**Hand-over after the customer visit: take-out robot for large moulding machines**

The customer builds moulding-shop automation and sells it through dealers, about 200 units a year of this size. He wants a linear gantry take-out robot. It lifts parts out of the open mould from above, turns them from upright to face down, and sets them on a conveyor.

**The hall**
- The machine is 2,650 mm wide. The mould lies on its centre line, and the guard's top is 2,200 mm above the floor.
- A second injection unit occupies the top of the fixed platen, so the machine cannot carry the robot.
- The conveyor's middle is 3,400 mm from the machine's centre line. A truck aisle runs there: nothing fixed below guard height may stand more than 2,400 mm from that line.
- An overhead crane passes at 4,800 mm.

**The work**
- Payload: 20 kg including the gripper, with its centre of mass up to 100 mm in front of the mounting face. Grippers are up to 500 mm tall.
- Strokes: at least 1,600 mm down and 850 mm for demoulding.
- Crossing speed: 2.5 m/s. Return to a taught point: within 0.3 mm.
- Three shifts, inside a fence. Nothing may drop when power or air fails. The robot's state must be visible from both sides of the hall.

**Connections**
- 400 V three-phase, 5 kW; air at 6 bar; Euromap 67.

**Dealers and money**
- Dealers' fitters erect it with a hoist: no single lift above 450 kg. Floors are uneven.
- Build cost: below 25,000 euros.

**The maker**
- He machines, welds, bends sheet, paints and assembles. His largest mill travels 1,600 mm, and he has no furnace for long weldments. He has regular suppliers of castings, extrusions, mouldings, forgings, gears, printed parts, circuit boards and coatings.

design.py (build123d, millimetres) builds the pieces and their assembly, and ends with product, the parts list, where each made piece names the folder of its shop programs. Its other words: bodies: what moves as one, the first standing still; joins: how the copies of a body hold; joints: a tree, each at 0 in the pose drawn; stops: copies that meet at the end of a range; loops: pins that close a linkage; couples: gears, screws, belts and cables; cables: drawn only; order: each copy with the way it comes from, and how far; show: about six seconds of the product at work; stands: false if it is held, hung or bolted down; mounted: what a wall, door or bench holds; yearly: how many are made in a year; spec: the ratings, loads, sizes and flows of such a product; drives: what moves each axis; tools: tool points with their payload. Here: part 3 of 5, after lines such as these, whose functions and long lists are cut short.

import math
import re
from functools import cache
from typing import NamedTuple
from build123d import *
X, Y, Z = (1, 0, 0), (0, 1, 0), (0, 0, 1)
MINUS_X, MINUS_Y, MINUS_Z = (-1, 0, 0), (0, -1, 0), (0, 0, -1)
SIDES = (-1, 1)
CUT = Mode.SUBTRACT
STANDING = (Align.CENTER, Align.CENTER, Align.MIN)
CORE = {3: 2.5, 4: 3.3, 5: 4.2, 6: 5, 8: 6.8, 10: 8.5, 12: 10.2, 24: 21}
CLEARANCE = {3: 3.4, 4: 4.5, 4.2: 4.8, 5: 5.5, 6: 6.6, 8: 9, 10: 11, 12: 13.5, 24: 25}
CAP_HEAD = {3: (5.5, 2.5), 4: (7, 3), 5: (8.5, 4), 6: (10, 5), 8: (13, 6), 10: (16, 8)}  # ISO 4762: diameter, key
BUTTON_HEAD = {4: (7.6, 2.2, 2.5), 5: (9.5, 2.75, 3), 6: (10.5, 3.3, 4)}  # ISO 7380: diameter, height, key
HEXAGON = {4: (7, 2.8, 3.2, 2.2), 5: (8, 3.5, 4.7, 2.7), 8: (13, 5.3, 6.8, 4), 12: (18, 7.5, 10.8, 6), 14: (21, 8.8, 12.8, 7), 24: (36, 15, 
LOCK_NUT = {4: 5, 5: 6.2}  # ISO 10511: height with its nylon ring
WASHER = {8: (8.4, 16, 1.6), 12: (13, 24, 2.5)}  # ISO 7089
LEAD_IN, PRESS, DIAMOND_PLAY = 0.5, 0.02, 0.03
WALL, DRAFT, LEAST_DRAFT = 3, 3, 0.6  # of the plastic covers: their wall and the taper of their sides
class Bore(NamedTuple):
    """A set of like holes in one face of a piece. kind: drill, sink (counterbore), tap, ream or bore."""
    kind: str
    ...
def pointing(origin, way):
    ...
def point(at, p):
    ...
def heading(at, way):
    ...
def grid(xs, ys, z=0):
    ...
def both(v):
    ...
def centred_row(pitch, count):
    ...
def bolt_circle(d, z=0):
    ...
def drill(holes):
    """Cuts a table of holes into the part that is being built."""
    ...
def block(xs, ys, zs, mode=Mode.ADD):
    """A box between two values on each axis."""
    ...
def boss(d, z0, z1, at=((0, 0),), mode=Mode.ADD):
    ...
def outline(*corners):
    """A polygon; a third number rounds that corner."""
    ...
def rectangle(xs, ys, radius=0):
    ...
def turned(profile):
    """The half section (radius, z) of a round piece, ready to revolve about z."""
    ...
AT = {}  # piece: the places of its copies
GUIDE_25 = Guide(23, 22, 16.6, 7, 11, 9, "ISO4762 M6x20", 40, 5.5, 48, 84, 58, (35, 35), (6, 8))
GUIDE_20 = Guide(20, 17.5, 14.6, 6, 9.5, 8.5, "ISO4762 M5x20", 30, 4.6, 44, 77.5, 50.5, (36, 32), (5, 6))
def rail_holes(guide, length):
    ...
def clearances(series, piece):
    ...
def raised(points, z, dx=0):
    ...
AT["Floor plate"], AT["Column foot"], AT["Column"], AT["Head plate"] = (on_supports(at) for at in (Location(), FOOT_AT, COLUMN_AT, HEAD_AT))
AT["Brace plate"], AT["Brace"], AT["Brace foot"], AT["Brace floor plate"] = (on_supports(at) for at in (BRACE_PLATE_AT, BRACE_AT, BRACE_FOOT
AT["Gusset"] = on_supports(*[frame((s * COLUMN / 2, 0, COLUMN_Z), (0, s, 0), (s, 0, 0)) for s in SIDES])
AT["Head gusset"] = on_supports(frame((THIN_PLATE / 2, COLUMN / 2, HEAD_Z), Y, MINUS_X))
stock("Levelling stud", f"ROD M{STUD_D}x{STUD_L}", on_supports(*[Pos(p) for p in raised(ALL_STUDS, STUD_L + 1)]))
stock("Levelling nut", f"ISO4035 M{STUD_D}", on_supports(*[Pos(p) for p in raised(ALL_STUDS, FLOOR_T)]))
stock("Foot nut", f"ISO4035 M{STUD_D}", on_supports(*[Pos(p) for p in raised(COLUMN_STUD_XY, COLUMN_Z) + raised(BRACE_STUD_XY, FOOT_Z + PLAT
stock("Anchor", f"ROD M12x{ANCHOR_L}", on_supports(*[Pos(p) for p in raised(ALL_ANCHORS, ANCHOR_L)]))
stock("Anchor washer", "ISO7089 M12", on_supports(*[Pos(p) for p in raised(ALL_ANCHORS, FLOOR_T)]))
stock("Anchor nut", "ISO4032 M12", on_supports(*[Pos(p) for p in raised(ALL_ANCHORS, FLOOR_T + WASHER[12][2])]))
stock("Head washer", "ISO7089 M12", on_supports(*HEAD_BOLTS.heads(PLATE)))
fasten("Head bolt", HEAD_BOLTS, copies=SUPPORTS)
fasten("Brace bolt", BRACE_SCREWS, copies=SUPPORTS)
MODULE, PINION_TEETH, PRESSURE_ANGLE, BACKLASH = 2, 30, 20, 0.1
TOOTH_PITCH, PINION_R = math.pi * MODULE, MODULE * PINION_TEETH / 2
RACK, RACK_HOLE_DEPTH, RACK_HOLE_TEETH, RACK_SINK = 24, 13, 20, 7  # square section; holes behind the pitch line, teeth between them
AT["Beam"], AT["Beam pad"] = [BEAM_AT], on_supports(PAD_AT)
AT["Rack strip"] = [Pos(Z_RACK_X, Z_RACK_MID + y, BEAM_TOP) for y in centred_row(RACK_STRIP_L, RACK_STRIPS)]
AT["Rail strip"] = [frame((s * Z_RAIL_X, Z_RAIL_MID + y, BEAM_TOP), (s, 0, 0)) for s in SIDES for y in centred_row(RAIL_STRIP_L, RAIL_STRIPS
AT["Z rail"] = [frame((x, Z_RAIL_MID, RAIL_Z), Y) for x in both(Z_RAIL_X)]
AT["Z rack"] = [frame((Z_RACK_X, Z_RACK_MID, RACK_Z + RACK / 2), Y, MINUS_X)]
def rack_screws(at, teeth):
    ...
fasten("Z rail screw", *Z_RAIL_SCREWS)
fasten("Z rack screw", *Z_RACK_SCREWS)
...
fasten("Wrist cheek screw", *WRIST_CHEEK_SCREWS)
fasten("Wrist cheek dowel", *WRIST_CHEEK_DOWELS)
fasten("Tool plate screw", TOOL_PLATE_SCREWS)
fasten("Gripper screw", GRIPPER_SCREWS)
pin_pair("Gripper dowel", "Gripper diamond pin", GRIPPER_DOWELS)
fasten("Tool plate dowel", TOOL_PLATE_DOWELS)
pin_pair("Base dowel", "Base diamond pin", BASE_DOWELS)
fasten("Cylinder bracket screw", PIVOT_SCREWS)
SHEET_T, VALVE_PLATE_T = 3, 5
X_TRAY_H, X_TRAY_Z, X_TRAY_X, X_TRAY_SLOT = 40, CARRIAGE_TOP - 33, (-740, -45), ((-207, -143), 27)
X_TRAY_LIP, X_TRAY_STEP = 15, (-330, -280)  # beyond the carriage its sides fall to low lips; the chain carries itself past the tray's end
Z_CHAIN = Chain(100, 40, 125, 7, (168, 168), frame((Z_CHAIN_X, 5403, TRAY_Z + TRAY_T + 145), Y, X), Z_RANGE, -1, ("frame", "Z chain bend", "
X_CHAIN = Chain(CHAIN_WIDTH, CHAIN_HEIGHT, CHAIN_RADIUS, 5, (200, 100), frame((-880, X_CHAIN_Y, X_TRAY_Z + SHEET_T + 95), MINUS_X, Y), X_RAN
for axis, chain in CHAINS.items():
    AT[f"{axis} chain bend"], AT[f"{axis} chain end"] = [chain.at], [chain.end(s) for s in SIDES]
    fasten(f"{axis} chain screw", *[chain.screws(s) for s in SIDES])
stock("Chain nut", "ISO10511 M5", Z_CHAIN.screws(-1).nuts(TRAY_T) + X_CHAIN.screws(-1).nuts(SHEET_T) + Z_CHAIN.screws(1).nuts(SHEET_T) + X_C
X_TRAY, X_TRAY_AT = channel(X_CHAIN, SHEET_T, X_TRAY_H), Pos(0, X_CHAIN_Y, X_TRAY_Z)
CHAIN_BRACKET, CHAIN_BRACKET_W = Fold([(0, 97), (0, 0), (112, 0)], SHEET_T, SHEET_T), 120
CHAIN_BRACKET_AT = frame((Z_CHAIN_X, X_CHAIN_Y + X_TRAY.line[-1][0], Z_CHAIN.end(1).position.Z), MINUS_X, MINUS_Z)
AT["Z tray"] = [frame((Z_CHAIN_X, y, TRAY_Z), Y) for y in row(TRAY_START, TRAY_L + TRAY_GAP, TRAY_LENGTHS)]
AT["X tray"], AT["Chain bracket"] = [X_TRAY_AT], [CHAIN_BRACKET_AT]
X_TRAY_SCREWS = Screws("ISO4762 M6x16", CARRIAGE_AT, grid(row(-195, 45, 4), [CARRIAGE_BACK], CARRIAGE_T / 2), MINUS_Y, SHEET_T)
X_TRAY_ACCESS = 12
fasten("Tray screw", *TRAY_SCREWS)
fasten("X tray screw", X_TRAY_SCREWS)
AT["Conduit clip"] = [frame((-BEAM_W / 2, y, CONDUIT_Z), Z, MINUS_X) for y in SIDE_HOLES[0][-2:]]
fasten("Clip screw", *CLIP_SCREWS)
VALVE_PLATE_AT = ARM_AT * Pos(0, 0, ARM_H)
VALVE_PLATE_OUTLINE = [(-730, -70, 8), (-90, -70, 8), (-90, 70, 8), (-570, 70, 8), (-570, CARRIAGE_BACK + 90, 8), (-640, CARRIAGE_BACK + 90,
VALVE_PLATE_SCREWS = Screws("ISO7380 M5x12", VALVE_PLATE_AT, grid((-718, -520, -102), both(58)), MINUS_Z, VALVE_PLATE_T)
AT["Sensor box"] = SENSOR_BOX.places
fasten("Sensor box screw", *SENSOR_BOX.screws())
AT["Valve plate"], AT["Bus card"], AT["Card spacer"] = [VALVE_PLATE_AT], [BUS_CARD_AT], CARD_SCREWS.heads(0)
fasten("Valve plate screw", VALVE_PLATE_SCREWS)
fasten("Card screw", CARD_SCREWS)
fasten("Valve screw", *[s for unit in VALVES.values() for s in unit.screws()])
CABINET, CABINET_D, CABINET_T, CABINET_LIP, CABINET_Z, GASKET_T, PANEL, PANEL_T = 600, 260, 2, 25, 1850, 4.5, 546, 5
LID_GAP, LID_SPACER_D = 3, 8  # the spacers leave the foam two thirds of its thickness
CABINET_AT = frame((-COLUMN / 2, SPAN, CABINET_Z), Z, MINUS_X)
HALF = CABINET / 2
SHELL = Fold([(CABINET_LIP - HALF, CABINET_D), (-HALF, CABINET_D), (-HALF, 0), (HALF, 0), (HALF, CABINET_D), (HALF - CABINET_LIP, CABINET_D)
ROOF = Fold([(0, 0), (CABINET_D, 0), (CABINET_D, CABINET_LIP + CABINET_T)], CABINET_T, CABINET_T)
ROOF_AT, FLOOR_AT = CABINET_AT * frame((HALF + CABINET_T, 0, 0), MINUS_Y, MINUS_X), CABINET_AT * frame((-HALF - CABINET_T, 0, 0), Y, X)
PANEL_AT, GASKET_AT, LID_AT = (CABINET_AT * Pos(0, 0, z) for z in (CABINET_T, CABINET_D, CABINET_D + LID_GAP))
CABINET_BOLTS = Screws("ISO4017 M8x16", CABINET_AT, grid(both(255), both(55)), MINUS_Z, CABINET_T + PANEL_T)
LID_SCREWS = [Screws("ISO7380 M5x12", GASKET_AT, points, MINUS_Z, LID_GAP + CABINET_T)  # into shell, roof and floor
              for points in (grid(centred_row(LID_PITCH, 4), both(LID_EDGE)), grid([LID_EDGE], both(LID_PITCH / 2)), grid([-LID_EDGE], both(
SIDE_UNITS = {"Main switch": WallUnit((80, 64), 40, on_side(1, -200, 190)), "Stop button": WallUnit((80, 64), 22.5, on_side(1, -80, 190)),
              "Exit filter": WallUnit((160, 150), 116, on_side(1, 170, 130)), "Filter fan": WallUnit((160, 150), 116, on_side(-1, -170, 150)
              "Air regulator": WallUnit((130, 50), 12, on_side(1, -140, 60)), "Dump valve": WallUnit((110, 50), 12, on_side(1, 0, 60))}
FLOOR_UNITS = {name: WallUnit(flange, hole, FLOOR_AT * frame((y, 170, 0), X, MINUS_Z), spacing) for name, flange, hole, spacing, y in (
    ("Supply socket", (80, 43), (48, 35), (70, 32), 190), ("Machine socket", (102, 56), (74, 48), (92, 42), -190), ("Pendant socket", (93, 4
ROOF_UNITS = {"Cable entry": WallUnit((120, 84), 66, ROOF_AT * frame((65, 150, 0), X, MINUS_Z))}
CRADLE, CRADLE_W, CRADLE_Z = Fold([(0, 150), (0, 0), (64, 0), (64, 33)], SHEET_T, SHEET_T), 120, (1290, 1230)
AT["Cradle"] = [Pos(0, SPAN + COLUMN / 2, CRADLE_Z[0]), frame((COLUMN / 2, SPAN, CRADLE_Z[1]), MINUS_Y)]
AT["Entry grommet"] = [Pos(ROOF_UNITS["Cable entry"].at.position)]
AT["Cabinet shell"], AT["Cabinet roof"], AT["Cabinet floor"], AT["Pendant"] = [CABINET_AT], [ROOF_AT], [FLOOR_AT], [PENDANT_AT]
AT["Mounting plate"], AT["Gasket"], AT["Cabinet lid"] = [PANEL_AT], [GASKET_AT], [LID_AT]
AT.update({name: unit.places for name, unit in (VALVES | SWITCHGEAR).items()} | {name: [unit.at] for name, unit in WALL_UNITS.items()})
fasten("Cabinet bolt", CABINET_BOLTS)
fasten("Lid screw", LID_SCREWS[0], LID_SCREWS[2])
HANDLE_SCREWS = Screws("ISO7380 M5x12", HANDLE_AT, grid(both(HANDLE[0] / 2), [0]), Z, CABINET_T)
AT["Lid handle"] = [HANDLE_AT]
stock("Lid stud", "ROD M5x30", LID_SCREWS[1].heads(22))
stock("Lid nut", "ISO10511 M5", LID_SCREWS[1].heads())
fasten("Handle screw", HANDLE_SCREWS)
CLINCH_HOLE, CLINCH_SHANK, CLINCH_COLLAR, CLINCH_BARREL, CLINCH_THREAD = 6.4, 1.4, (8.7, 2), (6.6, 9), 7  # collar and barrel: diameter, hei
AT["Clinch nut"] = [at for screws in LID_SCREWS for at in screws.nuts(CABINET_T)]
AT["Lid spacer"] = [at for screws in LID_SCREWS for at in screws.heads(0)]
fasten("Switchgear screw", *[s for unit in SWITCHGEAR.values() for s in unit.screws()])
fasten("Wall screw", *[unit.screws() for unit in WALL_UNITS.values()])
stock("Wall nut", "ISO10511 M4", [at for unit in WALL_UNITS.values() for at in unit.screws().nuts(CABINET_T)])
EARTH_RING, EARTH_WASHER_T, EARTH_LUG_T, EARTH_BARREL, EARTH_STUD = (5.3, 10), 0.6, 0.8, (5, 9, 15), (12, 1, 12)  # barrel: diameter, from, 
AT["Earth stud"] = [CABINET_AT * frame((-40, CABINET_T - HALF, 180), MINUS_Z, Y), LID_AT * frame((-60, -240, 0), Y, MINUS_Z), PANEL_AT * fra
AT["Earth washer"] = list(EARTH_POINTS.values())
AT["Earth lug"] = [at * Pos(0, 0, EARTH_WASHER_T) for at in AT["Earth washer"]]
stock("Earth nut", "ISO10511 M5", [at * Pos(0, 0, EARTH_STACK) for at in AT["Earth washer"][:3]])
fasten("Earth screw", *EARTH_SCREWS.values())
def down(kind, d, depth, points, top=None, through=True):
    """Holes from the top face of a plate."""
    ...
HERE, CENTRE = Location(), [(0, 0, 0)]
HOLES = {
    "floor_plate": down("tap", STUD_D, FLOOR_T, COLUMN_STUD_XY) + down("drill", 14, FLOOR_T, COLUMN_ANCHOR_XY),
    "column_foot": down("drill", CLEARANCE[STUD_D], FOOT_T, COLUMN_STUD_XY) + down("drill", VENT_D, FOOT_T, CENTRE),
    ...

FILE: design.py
PINION_BLANK = [(SHAFT_D / 2 + LEAD_IN, 0), (PINION_R + MODULE - 1, 0), (PINION_R + MODULE, 1), (PINION_R + MODULE, RACK - 1), (PINION_R + MODULE - 1, RACK), (HUB_D / 2, RACK),
                (HUB_D / 2, HUB_L - 1), (HUB_D / 2 - 1, HUB_L), (SHAFT_D / 2 + LEAD_IN, HUB_L), (SHAFT_D / 2, HUB_L - LEAD_IN), (SHAFT_D / 2, LEAD_IN)]


def tooth_gap():
    """One involute gap of the pinion, half a pitch from +x."""
    alpha = math.radians(PRESSURE_ANGLE)
    base, root, tip = PINION_R * math.cos(alpha), PINION_R - 1.25 * MODULE, PINION_R + 1.2 * MODULE

    def flank(r, side):
        roll = math.acos(min(base / r, 1))
        half = (TOOTH_PITCH + BACKLASH) / (4 * PINION_R) - (math.tan(alpha) - alpha) + math.tan(roll) - roll
        return r * math.cos(math.pi / PINION_TEETH + side * half), r * math.sin(math.pi / PINION_TEETH + side * half)

    radii = [base + (tip - base) * k / 4 for k in range(5)]
    with BuildSketch() as gap:
        with BuildLine():
            for side in SIDES:
                Spline(*[flank(r, side) for r in radii])
            Polyline(flank(base, -1), flank(root, -1), flank(root, 1), flank(base, 1))
            Line(flank(tip, -1), flank(tip, 1))
        make_face()
    return gap.sketch


def make_pinion():
    with BuildPart() as pinion:
        revolve(turned(PINION_BLANK), Axis.Z)
        with BuildSketch():
            with PolarLocations(0, PINION_TEETH):
                add(tooth_gap())
        extrude(amount=RACK, dir=Z, mode=CUT)
        block((0, KEYWAY_TO), both(KEY_W / 2), (0, HUB_L), CUT)
    return pinion.part


def ring(bore, outside, z0, z1):
    return [(bore / 2, z0), (outside / 2, z0), (outside / 2, z1), (bore / 2, z1)]


def roller_bore(width, press=PRESS):
    """The seat of two 6002 bearings between a shoulder and a circlip, from the top downward."""
    seat, w = (BEARING_6002[1] - press) / 2, BEARING_6002[2]
    return [(SHOULDER_D / 2, width / 2), (SHOULDER_D / 2, w), (seat, w), (seat, -w), (GROOVE_D / 2, -w), (GROOVE_D / 2, -w - GROOVE_W), (seat, -w - GROOVE_W),
            (seat, LEAD_IN - width / 2), (seat + LEAD_IN, -width / 2)]


Y_TREAD, Y_RIM = Y_PULLEY_R - BELT_TIP - 0.05, Y_PULLEY_W / 2 - Y_PULLEY_FLANGE[1]
ROLLER_RIM = ROLLER_W / 2 - ROLLER_FLANGE[1]
PROFILES = {
    "end_washer": ring(CLEARANCE[8], END_WASHER[0], 0, END_WASHER[1]),
    "idler": [(IDLER_D / 2 - 1, -IDLER_W / 2), (IDLER_D / 2, 1 - IDLER_W / 2), (IDLER_D / 2, IDLER_W / 2 - 1), (IDLER_D / 2 - 1, IDLER_W / 2), *roller_bore(IDLER_W)],
    "y_pulley": [(Y_PULLEY_FLANGE[0] / 2, -Y_PULLEY_W / 2), (Y_PULLEY_FLANGE[0] / 2, -Y_RIM), (Y_TREAD, -Y_RIM), (Y_TREAD, Y_RIM), (Y_PULLEY_FLANGE[0] / 2, Y_RIM),
                 (Y_PULLEY_FLANGE[0] / 2, Y_PULLEY_W / 2), *roller_bore(Y_PULLEY_W)],
    "chain_roller": [(ROLLER_FLANGE[0] / 2, -ROLLER_W / 2), (ROLLER_FLANGE[0] / 2, -ROLLER_RIM), (ROLLER_R, -ROLLER_RIM), (ROLLER_R, ROLLER_RIM), (ROLLER_FLANGE[0] / 2, ROLLER_RIM),
                     (ROLLER_FLANGE[0] / 2, ROLLER_W / 2), *roller_bore(ROLLER_W, ROLLER_PRESS)],
    "idler_pin": [(4.25, 0), (PIN_COLLAR / 2 - 0.51, 0), (PIN_COLLAR / 2 - 0.01, LEAD_IN), (PIN_COLLAR / 2 - 0.01, PIN_SHOULDER), (BEARING_6002[0] / 2, PIN_SHOULDER),
                  (BEARING_6002[0] / 2, PIN_SHOULDER + 17), (BEARING_6002[0] / 2 - LEAD_IN, PIN_SHOULDER + 17.5), (4.25, PIN_SHOULDER + 17.5)],
    "axle": [(0, -AXLE_L / 2), (BEARING_6002[0] / 2 - 1, -AXLE_L / 2), (BEARING_6002[0] / 2, 1 - AXLE_L / 2), (BEARING_6002[0] / 2, AXLE_L / 2 - 1), (BEARING_6002[0] / 2 - 1, AXLE_L / 2), (0, AXLE_L / 2)],
    "axle_sleeve": ring(BEARING_6002[0] + 0.25, PIN_COLLAR, 0, FORK_GAP / 2 - BEARING_6002[2]),
    "wrist_spacer": ring(BEARING_6005[0] + 0.2, BEARING_6005[3], 0, WRIST_SPACER_L),
    "wrist_shaft": [(0, 1 - WRIST_STACK), (BEARING_6005[0] / 2 - 1, 1 - WRIST_STACK), (BEARING_6005[0] / 2, 2 - WRIST_STACK), (BEARING_6005[0] / 2, WRIST_STACK), (END_WASHER[0] / 2, WRIST_STACK),
                    (END_WASHER[0] / 2, WRIST_STACK + 4), (END_WASHER[0] / 2 - 1, WRIST_STACK + 5), (0, WRIST_STACK + 5)],
}
HOLES["wrist_shaft"] = [Bore("tap", 8, 18, Z, [(0, 0, 1 - WRIST_STACK)], False)]


def revolved(name):
    with BuildPart() as piece:
        revolve(turned(PROFILES[name]), Axis.Z)
        drill(HOLES.get(name, []))
    return piece.part


def make_end_washer():
    return revolved("end_washer")


def make_idler():
    return revolved("idler")


def make_idler_pin():
    return revolved("idler_pin")


def make_grease_cage():
    with BuildPart() as cage:
        boss(CAGE_D, 0, -CAGE_H)
        with BuildSketch():
            SlotCenterToCenter(2 * CAGE_EARS, 16, rotation=90)
        extrude(amount=-CAGE_SCREWS.grip)
        boss(CAGE_D - 2 * CAGE_WALL, 0, 3 - CAGE_H, mode=CUT)
        block((CAGE_FLAT, CAGE_D), both(CAGE_D), (0, -CAGE_H), CUT)  # open toward the rack
        drill(CAGE_SCREWS.clearance(CAGE_AT) + [Bore("drill", 5, CAGE_WALL + 1, X, [(-CAGE_D / 2, 0, -28)])])  # and a hole for the grease gun
    return cage.part

def make_x_tray():
    way, points = X_TRAY_SCREWS.seen(X_TRAY_AT, 2 * X_TRAY.line[-1][0])
    with BuildPart() as tray:
        extrude(Pos(X_TRAY_X[0], 0, 0) * X_TRAY.section(), X_TRAY_X[1] - X_TRAY_X[0], dir=X)
        lips = outline((X_TRAY_X[0] - 1, X_TRAY_LIP), (X_TRAY_STEP[0], X_TRAY_LIP, 20), (X_TRAY_STEP[1], X_TRAY_H), (X_TRAY_STEP[1], X_TRAY_H + 1), (X_TRAY_X[0] - 1, X_TRAY_H + 1))
        extrude(Plane.XZ * lips, CHAIN_WIDTH, both=True, mode=CUT)
        extrude(rectangle(X_TRAY_SLOT[0], both(X_TRAY_SLOT[1]), 10), SHEET_T, mode=CUT)
        drill(X_CHAIN.screws(-1).passage(X_TRAY_AT, SHEET_T) + X_TRAY_SCREWS.clearance(X_TRAY_AT) + [Bore("drill", X_TRAY_ACCESS, SHEET_T, way, points)])
    return tray.part


def make_chain_bracket():
    way, points = X_TRAY_SCREWS.seen(CHAIN_BRACKET_AT, 2 * X_TRAY.line[-1][0] + SHEET_T)
    with BuildPart() as bracket:
        extrude(CHAIN_BRACKET.section(), CHAIN_BRACKET_W / 2, both=True)
        drill(Z_CHAIN.screws(1).passage(CHAIN_BRACKET_AT, SHEET_T) + [Bore("drill", X_TRAY_ACCESS, SHEET_T, way, points[:2])])
    return bracket.part


# ================================================================ demoulding arm
def arm_section(stock=0):
    """With stock, as it is extruded: the rails' seats are milled afterwards."""
    mouth, lip, width, depth = T_SLOT
    edge = X_RAIL_Y - GUIDE_25.rail_w / 2
    with BuildSketch() as section:
        add(rectangle(both(ARM_W / 2), (0, ARM_H), 4))
        for s in SIDES:
            add(rectangle((s * (edge - DATUM[0]), s * (edge + stock / 2)), (-DATUM[1], 0)))
            if stock:
                add(rectangle((s * edge, s * (edge + GUIDE_25.rail_w + 2)), (-stock, 0)))
        for cell in ARM_CELLS:
            add(rectangle(*cell, 3), mode=CUT)
        with Locations(*grid(both(X_RAIL_Y), [0])):
            add(rectangle(both(mouth / 2), (-stock, lip)), mode=CUT)
            add(rectangle(both(width / 2), (lip, depth), 0.5), mode=CUT)
        with Locations(*grid(both(ARM_PORTS[0]), ARM_PORTS[1])):
            Circle(CORE[10] / 2, mode=CUT)
    return section.sketch


def make_x_profile():
    with BuildPart() as profile:
        extrude(Plane.YZ.offset(ARM_X[0]) * arm_section(), ARM_X[1] - ARM_X[0], dir=X)
        drill(HOLES["x_profile"])
    return profile.part


def make_slot_bar():
    with BuildPart() as bar:
        Box(X_RAIL_L, *SLOT_BAR, align=STANDING)
        drill(HOLES["slot_bar"])
    return bar.part


def bracket_slots():
    with BuildSketch() as slots:
        with Locations(*BRACKET_SCREWS[0].points):
            SlotCenterToCenter(BRACKET_SLOT, CLEARANCE[BRACKET_SCREWS[0].d])
    return slots.sketch


def make_belt_bracket():
    xs = both(CLAMP[0] / 2)
    with BuildPart() as bracket:
        block(xs, (-CLAMP[1] / 2, BRACKET_TOP), (0, BRACKET_FACE + BRACKET_LEG))
        block(xs, (-CLAMP[1] / 2, BRACKET_SHELF[0]), (0, BRACKET_FACE), CUT)  # room for the belt and its plate
        block(xs, (BRACKET_SHELF[1], BRACKET_TOP), (BRACKET_BACK, BRACKET_FACE + BRACKET_LEG), CUT)
        extrude(bracket_slots(), BRACKET_BACK, mode=CUT)
        drill(HOLES["belt_bracket"])
    return bracket.part


def make_tension_lug():
    with BuildPart() as lug:
        block(both(LUG_L / 2), (LUG_BOTTOM, BRACKET_TOP), (0, BRACKET_BACK))
        drill(HOLES["tension_lug"])
    return lug.part


def make_hood():
    run = TONGUE_H / math.tan(math.radians(NOSE_ANGLE))
    front = outline((NOSE_TIP, 0), (TONGUE_TIP, 0), (TONGUE_TIP + run, TONGUE_H, 30), (HOOD_X[0], TONGUE_H), (HOOD_X[0], 2 * HOOD_H), (NOSE_TIP, 2 * HOOD_H))
    y, z = HOOD_W / 2 - (HOOD_NOTCH[1] - HOOD_H + HOOD_SHOULDER), HOOD_NOTCH[1]
    notch = outline((y - 10, 0), (HOOD_W, 0), (HOOD_W, z + 10), (y + 10, z + 10), (y - 10, z - 10))
    with BuildPart() as hood:
        extrude(Pos(TONGUE_TIP, 0, 0) * HOOD.section(), HOOD_X[1] - TONGUE_TIP, dir=X)
        extrude(Plane.XZ * front, HOOD_W, both=True, mode=CUT)  # the sides run on over the nose
        extrude(Plane.YZ.offset(HOOD_NOTCH[0][0]) * notch, HOOD_NOTCH[0][1] - HOOD_NOTCH[0][0], dir=X, mode=CUT)
        drill(clearances(HOOD_SCREWS + NOSE_SCREWS, ARM_AT))
    return hood.part


def nose_form(inset=NOSE_INSET):
    """The hood's outer form, inset all round, carried down the slope of the nose."""
    slope, length, below = math.radians(NOSE_ANGLE), NOSE_END - NOSE_TIP, -30
    shoulder, half = HOOD_SHOULDER - inset * (2 - math.sqrt(2)), HOOD_W / 2 - inset
    side, rear = (math.tan(math.radians(a)) for a in (LEAST_DRAFT, DRAFT))

    def side_view(y, o):
        x = lambda z: z / math.tan(slope) + o / math.sin(slope)
        return Plane.XZ.offset(y) * outline((x(below), below), (length + 30, below), (length + 30, HOOD_H - o), (x(HOOD_H - o), HOOD_H - o, NOSE_R - o))

    with BuildPart() as form:
        loft([side_view(y, inset + o).face() for y, o in ((-half - 2, shoulder + 2), (shoulder - half, 0), (half - shoulder, 0), (half + 2, shoulder + 2))], ruled=True)
        extrude(Plane.YZ * outline(*[(s * (half - z * side), z) for s, z in ((-1, 2 * below), (1, 2 * below), (1, HOOD_H), (-1, HOOD_H))]), 2 * length, both=True, mode=Mode.INTERSECT)
        fillet([e for e in form.edges() if abs(e.start_point().Y - e.end_point().Y) < 5 and e.center().Z > below + 1 and e.center().X < length + 29], HOOD_R + HOOD_T - inset)
        extrude(Plane.XZ * outline((NOSE_LAND, 0), (length, 0), (length - HOOD_H * rear, HOOD_H), (NOSE_LAND + HOOD_H * rear, HOOD_H)), HOOD_W, both=True, mode=Mode.INTERSECT)
    return form.part


def nose_moulding():
    hollow = nose_form(NOSE_INSET + WALL)
    with BuildPart() as bosses:
        with Locations(*GUARD_SCREWS.points):
            Cone(NOSE_BOSS[1] / 2, NOSE_BOSS[1] / 2 + 0.4, 40, align=STANDING)
            Cone(NOSE_BOSS[0] / 2, NOSE_BOSS[0] / 2 - 0.4, 40, align=STANDING, mode=CUT)
    with BuildPart() as nose:
        add(nose_form())
        add(hollow - bosses.part, mode=CUT)
    return nose.part


def make_nose():
    with BuildPart() as nose:
        add(nose_moulding())
        drill(HOLES["nose"])
    return nose.part


def guard_form(inset=0):
    """The hull, or with an inset its hollow."""
    lean, sections = math.tan(math.radians(GUARD_LEAN)), []
    for k, (x, half, depth) in enumerate(GUARD_ROWS):
        before, after = GUARD_ROWS[max(k - 1, 0)], GUARD_ROWS[min(k + 1, len(GUARD_ROWS) - 1)]
        half -= inset * (math.hypot(1, (after[1] - before[1]) / (after[0] - before[0])) + lean)
        side = [(half, -inset), (half - (depth - 2 * inset) * lean, inset - depth, GUARD_BILGE - inset)]
        plane = Plane.YZ.offset(x - NOSE_TIP + inset * ((k == 0) - (k == len(GUARD_ROWS) - 1)))
        sections.append(plane * outline(*side, *[(-c[0], *c[1:]) for c in side[::-1]]).face())
    with BuildPart() as form:
        loft(sections)
        split(bisect_by=Plane((-GUARD_BROW, 0, 0), z_dir=(math.sin(math.radians(NOSE_ANGLE)), 0, -math.cos(math.radians(NOSE_ANGLE)))).offset(inset))  # its brow carries on the nose's slope
    return form.part


def make_nose_guard():
    (start, end), (front, half), (fall, post) = (x - NOSE_TIP for x in GUARD_WINDOW[0]), GUARD_DECK, GUARD_WINDOW[1:]
    tail, depth = GUARD_ROWS[-1][0] - NOSE_TIP, max(r[2] for r in GUARD_ROWS)
    with BuildPart() as room:
        add(guard_form(WALL))
        boss(GUARD_WELL + 2 * WALL, 0, -depth, GUARD_SCREWS.points, CUT)
    with BuildPart() as guard:
        add(guard_form())
        add(room.part, mode=CUT)
        extrude(Plane.XZ * outline((start, 1), (start, -2 * WALL), (end, -fall, 40), (tail - post, -fall, 10), (tail - post, 1)), HOOD_W, both=True, mode=CUT)
        extrude(rectangle((front - NOSE_TIP, tail), both(half), 4), WALL, dir=MINUS_Z)  # the deck closes the nose from below
        boss(GUARD_WELL, -WALL, -depth, GUARD_SCREWS.points, CUT)
        boss(GATE_RELIEF[0], 0, -GATE_RELIEF[1], [(NOSE_LAND, 0)], CUT)  # clears the nose's gate
        drill(GUARD_SCREWS.clearance(NOSE_AT))
    return guard.part


def make_valve_plate():
    with BuildPart() as plate:
        extrude(outline(*VALVE_PLATE_OUTLINE), VALVE_PLATE_T)
        drill(HOLES["valve_plate"] + VALVE_PLATE_SCREWS.clearance(VALVE_PLATE_AT) + X_CHAIN.screws(1).passage(VALVE_PLATE_AT, VALVE_PLATE_T))
    return plate.part


# ================================================================ telescope
def housing_outline():
    half, (bottom, top), (depth, notch), (reach, ear, _) = HOUSING_W / 2, HOUSING_V, HOUSING_NOTCH, HOUSING_EAR
    return outline((-half, bottom, 6), (half, bottom, 6), (half, ear[0], 12), (reach, ear[0], 6), (reach, ear[1], 6), (half, ear[1], 12), (half, top, 6), (-half, top, 6),
                   (-half, notch[1]), (depth, notch[1], 12), (depth, notch[0], 12), (-half, notch[0]))


def make_y_housing():
    with BuildPart() as housing:
        extrude(housing_outline(), HOUSING_T)
        block((HOUSING_W / 2, HOUSING_W), HOUSING_V, (HOUSING_EAR[2], HOUSING_T), CUT)  # the seat of the chain's fixed end
        drill(HOLES["y_housing"])
    return housing.part


def make_gear_cheek():
    with BuildPart() as cheek:
        extrude(outline(*CHEEK_OUTLINE), CHEEK_T)
        drill(HOLES["gear_cheek"])
    return cheek.part


def middle_section(stock=0):
    """With stock, as it is extruded: the rails' seats are milled afterwards."""
    x, y, edge = MIDDLE_D / 2, MIDDLE_W / 2, Y_RAIL_Y - GUIDE_20.rail_w / 2
    with BuildSketch() as section:
        RectangleRounded(MIDDLE_D, MIDDLE_W, 3)
        add(rectangle(both(MIDDLE_LAND[0] / 2), (y, y + MIDDLE_LAND[1])))
        for s in SIDES:
            add(rectangle(both(x + DATUM[1]), (s * (edge - DATUM[0]), s * (edge + stock / 2))))
            if stock:
                add(rectangle(both(x + stock), (s * edge, s * (edge + GUIDE_20.rail_w + 2))))
        add(rectangle(both(x - 4), both(MIDDLE_PORT), 4), mode=CUT)
        for s in SIDES:
            add(rectangle(both(x - MIDDLE_WALL), sorted((s * (MIDDLE_PORT + 8), s * (y - MIDDLE_WALL))), 1), mode=CUT)
        with Locations(*grid([0], both(MIDDLE_PORT))):
            Circle(8)
            Circle(CORE[8] / 2, mode=CUT)
    return section.sketch


def make_middle_profile():
    with BuildPart() as profile:
        extrude(middle_section(), MIDDLE_L, dir=Z)
        drill(HOLES["middle_profile"])
    return profile.part


def fork_gap():
    return Plane.YZ * outline((-FORK_GAP / 2, FORK_BASE, 8.5), (FORK_GAP / 2, FORK_BASE, 8.5), (FORK_GAP / 2, FORK[2] + 20), (-FORK_GAP / 2, FORK[2] + 20))


def fork_slot():
    """The axle slides in it to tension the belt."""
    with BuildSketch(Plane.XZ) as slot:
        with Locations((0, FORK_AXLE)):
            SlotCenterToCenter(FORK_TRAVEL, BEARING_6002[0] + 0.2, rotation=90)
    return slot.sketch


def make_fork():
    with BuildPart() as fork:
        Box(*FORK, align=STANDING)
        extrude(fork_gap(), FORK[0], both=True, mode=CUT)
        extrude(fork_slot(), FORK[1], both=True, mode=CUT)
        drill(HOLES["fork"])
    return fork.part


def make_y_pulley():
    return revolved("y_pulley")


def make_axle():
    return revolved("axle")


def make_axle_sleeve():
    return revolved("axle_sleeve")


def make_belt_spacer():
    """Its rims bear on the clamp plate, so that the screws are tight on metal and not on the belt."""
    with BuildPart() as spacer:
        block(both(CLAMP[0] / 2), both(CLAMP[1] / 2), (-BELT_WEB, BELT_SPACER_T))
        block(both(CLAMP[0]), both(BELT_W / 2 + 0.2), (-BELT_WEB, -BELT_SQUEEZE), CUT)
        drill(HOLES["belt_spacer"])
    return spacer.part


def inner_plate_outline():
    half, (bottom, top), (reach, ear) = INNER_PLATE_W / 2, INNER_PLATE_V, INNER_EAR
    return outline((-half, bottom, 8), (half, bottom, 8), (half, ear[0], 15), (reach, ear[0], 8), (reach, ear[1], 8), (half, ear[1], 15), (half, top, 8), (-half, top, 8))


def make_inner_plate():
    with BuildPart() as plate:
        extrude(inner_plate_outline(), INNER_PLATE_T)
        drill(HOLES["inner_plate"])
    return plate.part


def inner_section():
    x, y, corner = INNER / 2 - INNER_WALLS[0], INNER / 2 - INNER_WALLS[1], INNER_PORT - 8
    quarter = [(x, corner, 2), (corner, corner, 6), (corner, y, 2)]
    half = quarter + [(-a, b, r) for a, b, r in quarter[::-1]]
    with BuildSketch() as section:
        RectangleRounded(INNER, INNER, 4)
        add(outline(*half, *[(-a, -b, r) for a, b, r in half]), mode=CUT)
        with GridLocations(2 * INNER_PORT, 2 * INNER_PORT, 2, 2):
            Circle(CORE[8] / 2, mode=CUT)
    return section.sketch


def make_inner_profile():
    with BuildPart() as profile:
        extrude(inner_section(), INNER_L, dir=Z)
        drill(HOLES["inner_profile"])
    return profile.part


def make_chain_roller():
    return revolved("chain_roller")


# ================================================================ wrist
def base_outline():
    x, y, (start, half, mouth) = BASE[0] / 2, BASE[1] / 2, BASE_SLOT
    side = [(start, half, 9), (x, half, mouth), (x, y, 4), (-x, y, 4)]  # the slot takes the clevis, its mouth the pin's head and clip
    return outline(*side, *[(c[0], -c[1], *c[2:]) for c in side[::-1]])


def make_wrist_base():
    with BuildPart() as base:
        extrude(base_outline(), BASE[2])
        drill(HOLES["wrist_base"])
    return base.part


def make_wrist_cheek():
    with BuildPart() as cheek:
        extrude(outline(*WRIST_CHEEK_OUTLINE), WRIST_CHEEK_T)
        drill(HOLES["wrist_cheek"])
    return cheek.part


def flap_outline(crank=False, web=False):
    """The arm that carries the tool plate and the tail that meets the second absorber. In the middle lies the crank.
    On the lock's side a web joins arm and tail: a bolt that is let go half-way slides on it to the next hole."""
    h, side = FLAP_HALF, CRANK_R * math.sqrt(2)
    corner = [(-FLAP_TAIL, -h, 12)] if web else [(-h, -h, 12)]
    lever = [(FLAP_TAIL - side, -FLAP_TAIL, 11), (CRANK, -CRANK - side, CRANK_R), (CRANK + side, -CRANK, CRANK_R), (h, side - h, 11)]
    return outline((-FLAP_REACH, h), (-FLAP_REACH, -h), *corner, (-h, -FLAP_TAIL, 4), *(lever if crank else [(h, -FLAP_TAIL, 4)]), (h, h, 18))


def make_flap():
    with BuildPart() as flap:
        extrude(flap_outline(), FLAP_W / 2, dir=MINUS_Z)
        extrude(flap_outline(web=True), FLAP_W / 2, dir=Z)
        extrude(flap_outline(crank=True, web=True), CRANK_T / 2, both=True)
        drill(HOLES["flap"])
    return flap.part


def make_wrist_shaft():
    return revolved("wrist_shaft")


def make_wrist_spacer():
    return revolved("wrist_spacer")


def make_tool_plate():
    with BuildPart() as plate:
        extrude(rectangle(both(TOOL_PLATE / 2), both(TOOL_PLATE / 2), 6), TOOL_PLATE_T)
        drill(HOLES["tool_plate"])
    return plate.part


def make_gripper_frame():
    (x, y), bar, spine = GRIPPER_CUPS, GRIPPER_BAR, GRIPPER_SPINE
    quarter = [(x + bar, y + bar, 12), (x - bar, y + bar, 12), (x - bar, 22, 10), (spine + 30, 22, 10), (spine, spine, 10)]
    half = quarter + [(-a, b, r) for a, b, r in quarter[::-1]]
    with BuildPart() as gripper:
        extrude(outline(*half, *[(-a, -b, r) for a, b, r in half]), GRIPPER_T)
        drill(HOLES["gripper_frame"] + GRIPPER_SCREWS.clearance(GRIPPER_AT) + down("drill", 12.5, GRIPPER_T, grid(*map(both, GRIPPER_CUPS))))
    return gripper.part


def make_cylinder_bracket():
    (width, _, thickness), (ear, height, gap) = PIVOT_BRACKET, PIVOT_EARS
    with BuildPart() as bracket:
        block(both(width / 2), PIVOT_PLATE_Y, (0, thickness))
        Box(width, ear, height, align=STANDING)
        block(both(gap / 2), both(ear), (thickness, height), CUT)
        drill(HOLES["cylinder_bracket"])
    return bracket.part


# ================================================================ cabinet
def wall_holes(units, lid_screws, piece):
    places = [(unit.hole, piece.inverse() * unit.at) for unit in units.values() if not unit.spacing]
    return ([Bore("drill", d, CABINET_T, heading(at, MINUS_Z), [point(at, (0, 0, 0))]) for d, at in places] + [h for unit in units.values() for h in unit.screws().passage(piece, CABINET_T)]
            + [Bore("drill", CLINCH_HOLE, CABINET_T, *lid_screws.seen(piece))])


def make_cabinet_shell():
    with BuildPart() as shell:
        extrude(SHELL.section(), HALF, both=True)
        drill(wall_holes(SIDE_UNITS, LID_SCREWS[0], CABINET_AT) + CABINET_BOLTS.clearance(CABINET_AT, back=CABINET_T))
    return shell.part


def cabinet_end(holes, cut_outs=()):
    with BuildPart() as plate:
        extrude(ROOF.section(), HALF, both=True)
        for s in SIDES:  # its lip lies between those of the shell
            block((s * (HALF - CABINET_LIP - 0.5), s * HALF), (CABINET_D - 3 * CABINET_T, CABINET_D), (0, 2 * CABINET_LIP), CUT)
        for cut_out in cut_outs:
            extrude(cut_out, CABINET_T, dir=Z, mode=CUT)
        drill(holes)
    return plate.part


def make_cabinet_roof():
    return cabinet_end(wall_holes(ROOF_UNITS, LID_SCREWS[1], ROOF_AT))


def make_cabinet_floor():
    return cabinet_end(wall_holes(FLOOR_UNITS, LID_SCREWS[2], FLOOR_AT), [FLOOR_AT.inverse() * unit.at * unit.cut_out() for unit in FLOOR_UNITS.values()])


def make_mounting_plate():
    with BuildPart() as plate:
        extrude(rectangle(both(PANEL / 2), both(PANEL / 2 - 8), 6), PANEL_T)
        drill(HOLES["mounting_plate"] + CABINET_BOLTS.clearance(PANEL_AT, PANEL_T))
    return plate.part


def make_gasket():
    with BuildPart() as gasket:
        with BuildSketch():
            RectangleRounded(CABINET - 8, CABINET - 8, 6)
            RectangleRounded(CABINET - 2 * CABINET_LIP, CABINET - 2 * CABINET_LIP, 6, mode=CUT)
        extrude(amount=GASKET_T)  # as cut: the lid presses it down to the spacers
        boss(LID_SPACER_D, 0, GASKET_T, [p for screws in LID_SCREWS for p in screws.points], CUT)
    return gasket.part


def make_cabinet_lid():
    with BuildPart() as lid:
        extrude(rectangle(both(HALF + CABINET_T), both(HALF), 6), CABINET_T)
        drill([h for screws in LID_SCREWS for h in screws.clearance(LID_AT, CABINET_T)] + HANDLE_SCREWS.clearance(LID_AT))
    return lid.part


def make_cradle():
    with BuildPart() as cradle:
        extrude(CRADLE.section(), CRADLE_W / 2, both=True)
    return cradle.part


# ================================================================ standard parts
def hexagon(across, z0, z1, mode=Mode.ADD):
    with BuildSketch(Plane.XY.offset(z0)) as flats:
        RegularPolygon(across / 2, 6, major_radius=False)
    extrude(flats.sketch, z1 - z0, dir=Z, mode=mode)


def shank(d, length):
    """The profile of a threaded end, from z = 0 down."""
    tip = min(0.6, 0.12 * d)
    return [(0, -length), (d / 2 - tip, -length), (d / 2, tip - length), (d / 2, 0)]


@cache
def make_standard(size):
    kind, numbers = size.split()
    d, length = [*map(float, re.findall(r"[\d.]+", numbers)), 0][:2]
    with BuildPart() as piece:
        if kind == "ISO4762":
            head, key = CAP_HEAD[d]
            revolve(turned([*shank(d, length), (head / 2, 0), (head / 2, 0.9 * d), (head / 2 - 0.1 * d, d), (0, d)]), Axis.Z)
            hexagon(key, 0.45 * d, d, CUT)
        elif kind == "ISO7380":
            head, height, key = BUTTON_HEAD[d]
            revolve(turned([*shank(d, length), (head / 2, 0), (head / 2, 0.15 * height), (0.45 * head, 0.4 * height), (0.2 * head, height), (0, height)]), Axis.Z)
            hexagon(key, 0.4 * height, height, CUT)
        elif kind == "TAPPING":
            revolve(turned([(0, -length), (0.4, -length), (d / 2, 0.8 * d - length), (d / 2, 0), (4, 0), (4, 2), (2.6, 3.5), (0, 3.5)]), Axis.Z)
            hexagon(3, 1.6, 3.5, CUT)
        elif kind == "ROD":
            revolve(turned([*shank(d, length), (0, 0)]), Axis.Z)
        elif kind == "ISO2338":
            revolve(turned([(0, 0), (d / 2 - 0.6, 0), (d / 2, 0.6), (d / 2, length - 0.6), (d / 2 - 0.6, length), (0, length)]), Axis.Z)
        elif kind == "DIN6799":
            boss(18.5, 0, 1.1)
            boss(d, 0, 1.1, mode=CUT)
            block(both(0.425 * d), (-2 * d, 0), (0, 1.1), CUT)
        elif kind == "ISO7089":
            boss(WASHER[d][1], 0, WASHER[d][2])
            boss(WASHER[d][0], 0, WASHER[d][2], mode=CUT)
        else:
            across, height = HEXAGON[d][0], HEXAGON[d][{"ISO4017": 1, "ISO4032": 2, "ISO10511": 2, "ISO4035": 3}[kind]]
            hexagon(across, 0, height)
            revolve(turned([(0, 0), (across / 2, 0), (0.6 * across, 0.08 * across), (0.6 * across, height - 0.08 * across), (across / 2, height), (0, height)]), Axis.Z, mode=Mode.INTERSECT)
            if kind == "ISO10511":
                revolve(turned([(d / 2, height), (0.47 * across, height), (0.4 * across, LOCK_NUT[d]), (d / 2, LOCK_NUT[d])]), Axis.Z)
            if kind == "ISO4017":
                revolve(turned([*shank(d, length), (0, 0)]), Axis.Z)
            else:
                boss(d, 0, height, mode=CUT)
    return piece.part


def make_diamond_pin(dowels):
    """Its shank is round. Its head is ground 0.03 under and keeps two lands, a sixth of its diameter wide: the holes' distance may be 0.15 out."""
    d, length = dowels.d, dowels.length
    land = (d / 12, 0.48 * d)
    with BuildPart() as pin:
        add(make_standard(dowels.size))
        with BuildSketch(Plane.XY.offset(length / 2)):
            Circle(d)
            Circle((d - DIAMOND_PLAY) / 2, mode=CUT)
        extrude(amount=length, mode=CUT)
        for s in SIDES:
            relief = outline((s * land[0], land[1]), (s * d / 3, 0), (s * land[0], -land[1]), (s * land[0], -d), (s * d, -d), (s * d, d), (s * land[0], d))
            extrude(Pos(0, 0, length / 2) * relief, length, dir=Z, mode=CUT)
    return pin.part


def make_sleeve(bore, outside, z0, z1):
    with BuildPart() as sleeve:
        boss(outside, z0, z1)
        boss(bore, z0, z1, mode=CUT)
    return sleeve.part


def make_inner_ring(bearing):
    return make_sleeve(bearing[0], bearing[3], 0, bearing[2])


def make_outer_ring(bearing):
    return make_sleeve(bearing[3] + 0.6, bearing[1], 0, bearing[2])


def make_circlip():
    with BuildPart() as clip:
        with BuildSketch():
            Circle(GROOVE_D / 2)
            with Locations((0, -0.6)):
                Circle(GROOVE_D / 2 - 2.6, mode=CUT)
            with Locations(*grid(both(5.6), [-12.7])):
                Circle(2.6)
                Circle(1.25, mode=CUT)
            Rectangle(6.6, GROOVE_D, align=(Align.CENTER, Align.MAX), mode=CUT)
        extrude(amount=CIRCLIP_T)
    return clip.part


def key_outline(tight=0):
    with BuildSketch(Plane.YZ) as key:
        SlotOverall(KEY_L, KEY_W - tight, rotation=90)
    return key.sketch


def make_key():
    with BuildPart() as key:
        extrude(key_outline(), KEY_W, dir=X)
    return key.part


def make_grommet(hole, wall):
    r = hole / 2
    with BuildPart() as grommet:
        revolve(turned([(r - 3, 2), (r + 3, 2), (r + 3, 0), (r, 0), (r, -wall), (r + 0.8, -wall), (r - 1, -wall - 3), (r - 3, -wall - 3)]), Axis.Z)
    return grommet.part


def make_clinch_nut():
    with BuildPart() as nut:
        for d, height in (CLINCH_COLLAR, CLINCH_BARREL, (CLINCH_HOLE + 2 * PRESS, -CLINCH_SHANK)):
            boss(d, 0, height)
        boss(LID_SCREWS[0].d, -CLINCH_SHANK, CLINCH_THREAD, mode=CUT)
    return nut.part


def make_earth_stud():
    flange, thickness, length = EARTH_STUD
    with BuildPart() as stud:
        revolve(turned([(0, 0), (flange / 2, 0), (flange / 2, thickness), (2.5, thickness), (2.5, length - 0.6), (1.9, length), (0, length)]), Axis.Z)
    return stud.part


def make_earth_lug():
    (bore, outside), (d, start, end) = EARTH_RING, EARTH_BARREL
    with BuildPart() as lug:
        boss(outside, 0, EARTH_LUG_T)
        block((0, start + 1), both(d / 2 - 0.5), (0, EARTH_LUG_T))
        boss(bore, 0, EARTH_LUG_T, mode=CUT)
        with BuildSketch(Plane.YZ.offset(start)):
            with Locations((0, d / 2)):
                Circle(d / 2)
                Circle(d / 2 - EARTH_LUG_T, mode=CUT)
        extrude(amount=end - start)
    return lug.part


def make_hood_spacer():
    with BuildPart() as spacer:
        hexagon(8, 0, HOOD_GAP)
        revolve(turned([*shank(5, HOOD_STUDS[0].length), (0, 0)]), Axis.Z)
        boss(5, HOOD_GAP - 10, HOOD_GAP, mode=CUT)
    return spacer.part


# ================================================================ bought units: guides, racks and belts, to catalogue sizes
def rail_section(guide, play=0):
    w, n, h = guide.rail_w / 2 + play, guide.waist / 2 + play, guide.rail_h
    half = [(w, -play), (w, 0.45 * h), (n, 0.58 * h), (n, 0.68 * h), (w, 0.8 * h), (w, 0.95 * h + play), (w - 0.05 * h, h + play)]
    return Plane.YZ * outline(*half, *[(-y, z) for y, z in half[::-1]])


def make_rail(guide, length):
    with BuildPart() as rail:
        extrude(rail_section(guide), length / 2, both=True)
        with Locations(*raised(rail_holes(guide, length), guide.rail_h)):
            CounterBoreHole(guide.hole / 2, guide.head / 2, guide.sink, guide.rail_h)
    return rail.part


def block_threads(guide):
    return [Bore("tap", *guide.thread, MINUS_Z, grid(both(guide.holes[0] / 2), both(guide.holes[1] / 2), guide.height))]


@cache
def make_ball_block(guide):
    with BuildPart() as carriage:
        block(both(guide.steel / 2), both(guide.width / 2), (guide.gap, guide.height))
        chamfer(carriage.edges().filter_by(Axis.X).group_by(Axis.Z)[-1], 0.8)
        block(both(guide.length / 2), both(guide.width / 2 - 0.7), (guide.gap, guide.height - 1.5))  # end caps with their wipers
        extrude(rail_section(guide, 0.15), guide.length, both=True, mode=CUT)
        drill(block_threads(guide))
    return carriage.part


def make_rack(teeth):
    slope, length, screws = math.tan(math.radians(PRESSURE_ANGLE)), teeth * TOOTH_PITCH, rack_screws(HERE, teeth)
    tip, root = ((TOOTH_PITCH - BACKLASH) / 4 - z * slope for z in (MODULE, -1.25 * MODULE))
    tooth = [(-root, -1.25 * MODULE), (-tip, MODULE), (tip, MODULE), (root, -1.25 * MODULE)]
    side = outline((length / 2, -1.25 * MODULE), (length / 2, MODULE - RACK), (-length / 2, MODULE - RACK), (-length / 2, -1.25 * MODULE),
                   *[(x + dx, z) for x in centred_row(TOOTH_PITCH, teeth) for dx, z in tooth])
    with BuildPart() as rack:
        extrude(Plane.XZ.offset(RACK / 2) * side, RACK, dir=Y)
        drill(screws.clearance(HERE))
    return rack.part


def belt_teeth(count, land=BELT_LAND, tip=BELT_TIP, play=0):
    """The toothed side of a belt: distance along it, and depth below the pitch line."""
    top, root = (w + play for w in BELT_TOOTH)
    return [(s + ds, depth) for s in centred_row(BELT_PITCH, count) for ds, depth in ((-root, land), (-top, tip), (top, tip), (root, land))]


def make_x_belt():
    half = X_BELT_L / 2
    with BuildPart() as belt:
        side = outline((half, BELT_LAND), (half, -BELT_BACK), (-half, -BELT_BACK), (-half, BELT_LAND), *belt_teeth(X_BELT_L // BELT_PITCH))
        extrude(Pos(0, 0, -BELT_W / 2) * side, BELT_W, dir=Z)
    return belt.part

def omega():
    """The X belt's pitch line from the first idler round the pulley to the second: for each wheel its centre, its radius (negative where the belt's back lies on it) and the belt's heading on and off it."""
    (first, second), pulley = [Vector(x, X_BELT_Y - IDLER_D / 2) - Vector(X_DRIVE) for x in IDLER_X], Vector(0, 0)
    down, up = (math.atan2(s * c.Y, s * c.X) + s * math.asin((CORD_R + X_PULLEY_R) / c.length) for s, c in zip(SIDES, (first, second)))
    return [(first, -CORD_R, 0, down), (pulley, X_PULLEY_R, down, up), (second, -CORD_R, up, 0)]


def on_wheel(wheel, angle, depth=0):
    centre, radius = wheel[:2]
    return centre + Vector(math.sin(angle), -math.cos(angle)) * (radius - depth)


def omega_teeth():
    """The places of the teeth; those on the pulley lie in its grooves."""
    wheels, runs = omega(), []
    for wheel, following in zip(wheels, wheels[1:] + [None]):
        runs.append((wheel, wheel[1] * (wheel[3] - wheel[2]), (on_wheel(following, wheel[3]) - on_wheel(wheel, wheel[3])).length if following else 0))
    s, places = (sum(runs[0][1:]) + X_PULLEY_R * (math.pi / 2 - wheels[1][2])) % BELT_PITCH, []
    for wheel, arc, straight in runs:
        while s < arc + straight:
            angle = wheel[2] + min(s, arc) / wheel[1]
            places.append(Pos(on_wheel(wheel, angle)) * Rot(0, 0, math.degrees(angle)) * Pos(max(s - arc, 0), 0, 0))
            s += BELT_PITCH
        s -= arc + straight
    return places


def make_x_belt_loop():
    """The same belt on its way round idlers and pulley."""
    wheels, (tip, root) = omega(), BELT_TOOTH
    with BuildPart() as loop:
        with BuildSketch(Plane.XY.offset(-BELT_W / 2)):
            with BuildLine():
                for depth in (-BELT_BACK, BELT_LAND):
                    for wheel in wheels:
                        ThreePointArc(*[on_wheel(wheel, a, depth) for a in (wheel[2], (wheel[2] + wheel[3]) / 2, wheel[3])])
                    for a, b in zip(wheels, wheels[1:]):
                        Line(on_wheel(a, a[3], depth), on_wheel(b, a[3], depth))
                for wheel in wheels[::2]:
                    Line(on_wheel(wheel, 0, -BELT_BACK), on_wheel(wheel, 0, BELT_LAND))
            make_face()
            with Locations(*omega_teeth()):
                add(outline((-root, 0), (root, 0), (root, BELT_LAND), (tip, BELT_TIP), (-tip, BELT_TIP), (-root, BELT_LAND)))
            add(rectangle(both(X_BELT_L), (X_BELT_Y - X_DRIVE[1], X_BELT_L)), mode=CUT)
        extrude(amount=BELT_W, dir=Z)
    return loop.part


def make_y_belt():
    """An open length, threaded round both pulleys. Its ends lie in the inner stage's two clamps."""
    run, bend = Y_BELT_CENTRES, math.pi * Y_PULLEY_R

    def place(s, depth):
        second, s = divmod(s % (2 * (run + bend)), run + bend)
        angle, r = max(s - run, 0) / Y_PULLEY_R, Y_PULLEY_R - depth
        x, y = min(s, run) + r * math.sin(angle), -r * math.cos(angle)
        return (run - x, -y) if second else (x, y)

    with BuildPart() as belt:
        with BuildSketch(Plane.XY.offset(-BELT_W / 2)):
            with Locations((run / 2, 0)):
                SlotCenterToCenter(run, 2 * (Y_PULLEY_R + BELT_BACK))
            add(outline(*[place(*p) for p in belt_teeth(Y_BELT_TEETH)]), mode=CUT)
            with Locations((Y_CLAMP_Z[1] - MIDDLE_Z + FORK_AXLE, Y_PULLEY_R)):
                Rectangle(BELT_PITCH, 2 * BELT_PITCH, mode=CUT)
        extrude(amount=BELT_W, dir=Z)
    return belt.part


Y_BELT_TEETH = 2 * Y_BELT_CENTRES // BELT_PITCH + Y_PULLEY_TEETH
CLAMP_THREADS = down("tap", 4, CLAMP_T, CLAMP_POINTS, 0)


def make_clamp_plate():
    half = CLAMP[0] / 2
    side = outline((half, 0), (half, -CLAMP_T), (-half, -CLAMP_T), (-half, 0), *belt_teeth(CLAMP[0] // BELT_PITCH, 0, BELT_LAND - BELT_TIP - 0.1, 0.05))
    with BuildPart() as plate:
        extrude(Plane.XZ.offset(CLAMP[1] / 2) * side, CLAMP[1], dir=Y)
        drill(CLAMP_THREADS)
    return plate.part


def make_x_pulley():
    middle, tip = X_BELT_Z - AT["X pulley"][0].position.Z, X_PULLEY_R - BELT_LAND
    with BuildPart() as pulley:
        with BuildSketch(Plane.XY.offset(middle)):
            Circle(tip)
            with PolarLocations(tip - 0.8, X_PULLEY_TEETH):
                Circle(2.85, mode=CUT)
        extrude(amount=X_PULLEY_W / 2, both=True)
        for s in SIDES:
            boss(X_PULLEY_FLANGE[0], middle + s * X_PULLEY_W / 2, middle + s * (X_PULLEY_W / 2 + X_PULLEY_FLANGE[1]))
        boss(HUB_D, 0, HUB_L)
        boss(SHAFT_D, 0, HUB_L, mode=CUT)
        block((0, KEYWAY_TO), both(KEY_W / 2), (0, HUB_L), CUT)
    return pulley.part


def square_body(square, z0, z1, corner):
    with BuildSketch(Plane.XY.offset(z0)) as body:
        Rectangle(square, square)
        chamfer(body.vertices(), corner)
    extrude(body.sketch, z1 - z0, dir=Z)


def plug_end(motor, k):
    """Where the feedback (0) or power (1) cable leaves its angled plug, downward."""
    return motor.plug_side * (motor.square / 2 + PLUG_OUT), 15 * SIDES[k], motor.length - motor.plugs[k] - 45


def rotor_core(motor, play=0):
    boss(motor.shaft + 6 + play, -2 - 2 * play, motor.length - 30 + play)
    boss(0.5 * motor.square + 10 * play, 35 - play, motor.length - 95 + play)
    boss(0.55 * motor.square + 10 * play, motor.length - 45 - play, motor.length - 42 + play)  # the encoder's disc


@cache
def make_motor(motor):
    half, inner = motor.square / 2, motor.circle / 2 / math.sqrt(2) - CAP_HEAD[motor.bolt][0] / 2 - 1.5
    cap, shoulder = motor.cap[0], motor.length - motor.cap[1]
    with BuildPart() as case:
        square_body(motor.square, 0, shoulder, 3)
        if motor.box:
            with BuildSketch(Plane.XY.offset(shoulder)):
                Rectangle(motor.square - 6, motor.square - 6)
            extrude(amount=(motor.square - 6 - cap) / 2, taper=45)
            out, width, *zs = motor.box
            extrude(Plane.YZ.offset(-motor.plug_side * half) * rectangle(both(width / 2), zs, 6), out, dir=(-motor.plug_side, 0, 0))
        for x, y, _ in grid(SIDES, SIDES):  # the driver's way to the flange screws
            block((x * inner, x * half), (y * inner, y * half), (MOTOR_FLANGE, motor.length), CUT)
        square_body(cap, shoulder, motor.length, cap - 2 * inner + 1)
        chamfer(case.faces().sort_by(Axis.Z)[-1].edges(), 3)
        boss(motor.pilot - 0.02, -2.5, 0)
        for k in (0, 1):
            x, y, z = plug_end(motor, k)
            boss(24, z, z + 57, [(x, y)])
            with Locations(pointing((x, y, z + 45), (-motor.plug_side, 0, 0))):
                Cylinder(10, PLUG_OUT + 8, align=STANDING)
        with BuildPart(mode=CUT):
            rotor_core(motor, 0.1)
        boss(motor.shaft + 6.1, -3, 0, mode=CUT)
        boss(CLEARANCE[motor.bolt], 0, MOTOR_FLANGE, bolt_circle(motor.circle), CUT)
    return case.part


@cache
def make_rotor(motor):
    with BuildPart() as rotor:
        rotor_core(motor)
        revolve(turned([*shank(motor.shaft, MOTOR_SHAFT_L), (0, 0)]), Axis.Z)
    return rotor.part


def output_core(reach, play=0):
    boss(30 + play, -SHOULDER, reach + play)
    boss(56 + 10 * play, 30 - play, 60 + play)  # the planet carrier


def input_core(motor, reach, play=0):
    boss(motor.shaft + 2 * HUB_WALL + 10 * play, -44 - play, 10 * play - 4)  # the clamping hub
    boss(SUN_D + play, -reach - play, -44)


def gearbox_threads(motor, at):
    d = motor.bolt
    return [Bore("tap", 6, 14, Z, bolt_circle(GEAR_CIRCLE)), Bore("tap", d, 2.25 * d, heading(at, MINUS_Z), [point(at, p) for p in bolt_circle(motor.circle)])]


INLINE_INPUT_AT = Pos(0, 0, GEARBOX_L)
INLINE_REACH, ANGLE_REACH = (70, GEARBOX_L - 45), (ANGLE_AXIS + 15, ANGLE_RISE - 9)  # of output and input, inside
SUN_D, ADAPTER_L = 14, 30


def input_room(motor, reach):
    with BuildPart() as room:
        input_core(motor, reach, 0.1)
        boss(motor.pilot, -3, 0)
        with Locations(pointing((motor.shaft / 2 + 4.5, 0, HUB_SCREW_Z), Y)):  # the key's way to the hub screw
            Cylinder(5, motor.square, align=STANDING)
    return room.part


@cache
def make_gearbox(angled):
    motor, at, reach = (LARGE_MOTOR, ANGLE_INPUT_AT, ANGLE_REACH) if angled else (SMALL_MOTOR, INLINE_INPUT_AT, INLINE_REACH)
    room, (width, depth) = at * input_room(motor, reach[1]), ANGLE_BLOCK
    with BuildPart() as case:
        if angled:
            left, right = (HYPOID_OFFSET + v for v in both(width / 2))
            waist = ANGLE_RISE - ADAPTER_L
            extrude(Pos(0, 0, ANGLE_AXIS) * outline((left, waist, 8), (left, -ANGLE_DROP, 14), (right, -ANGLE_DROP, 14), (right, waist, 8)), depth / 2, both=True)
            extrude(at * rectangle(both(motor.square / 2), both(motor.square / 2), 6), ADAPTER_L, dir=MINUS_Y)  # the motor's adapter
            boss(ANGLE_STAGE_D, 0, ANGLE_AXIS - depth / 2)
        else:
            boss(motor.square, 0, GEARBOX_L - 35)
            square_body(motor.square, GEARBOX_L - 35, GEARBOX_L, 3)
        boss(GEAR_PILOT - 0.02, -3, 0)
        with BuildPart(mode=CUT):
            output_core(reach[0], 0.1)
        add(room, mode=CUT)
        drill(gearbox_threads(motor, at))
    return case.part


OUTPUT_THREAD = [Bore("tap", 8, 19, Z, [(0, 0, -SHAFT_END)])]
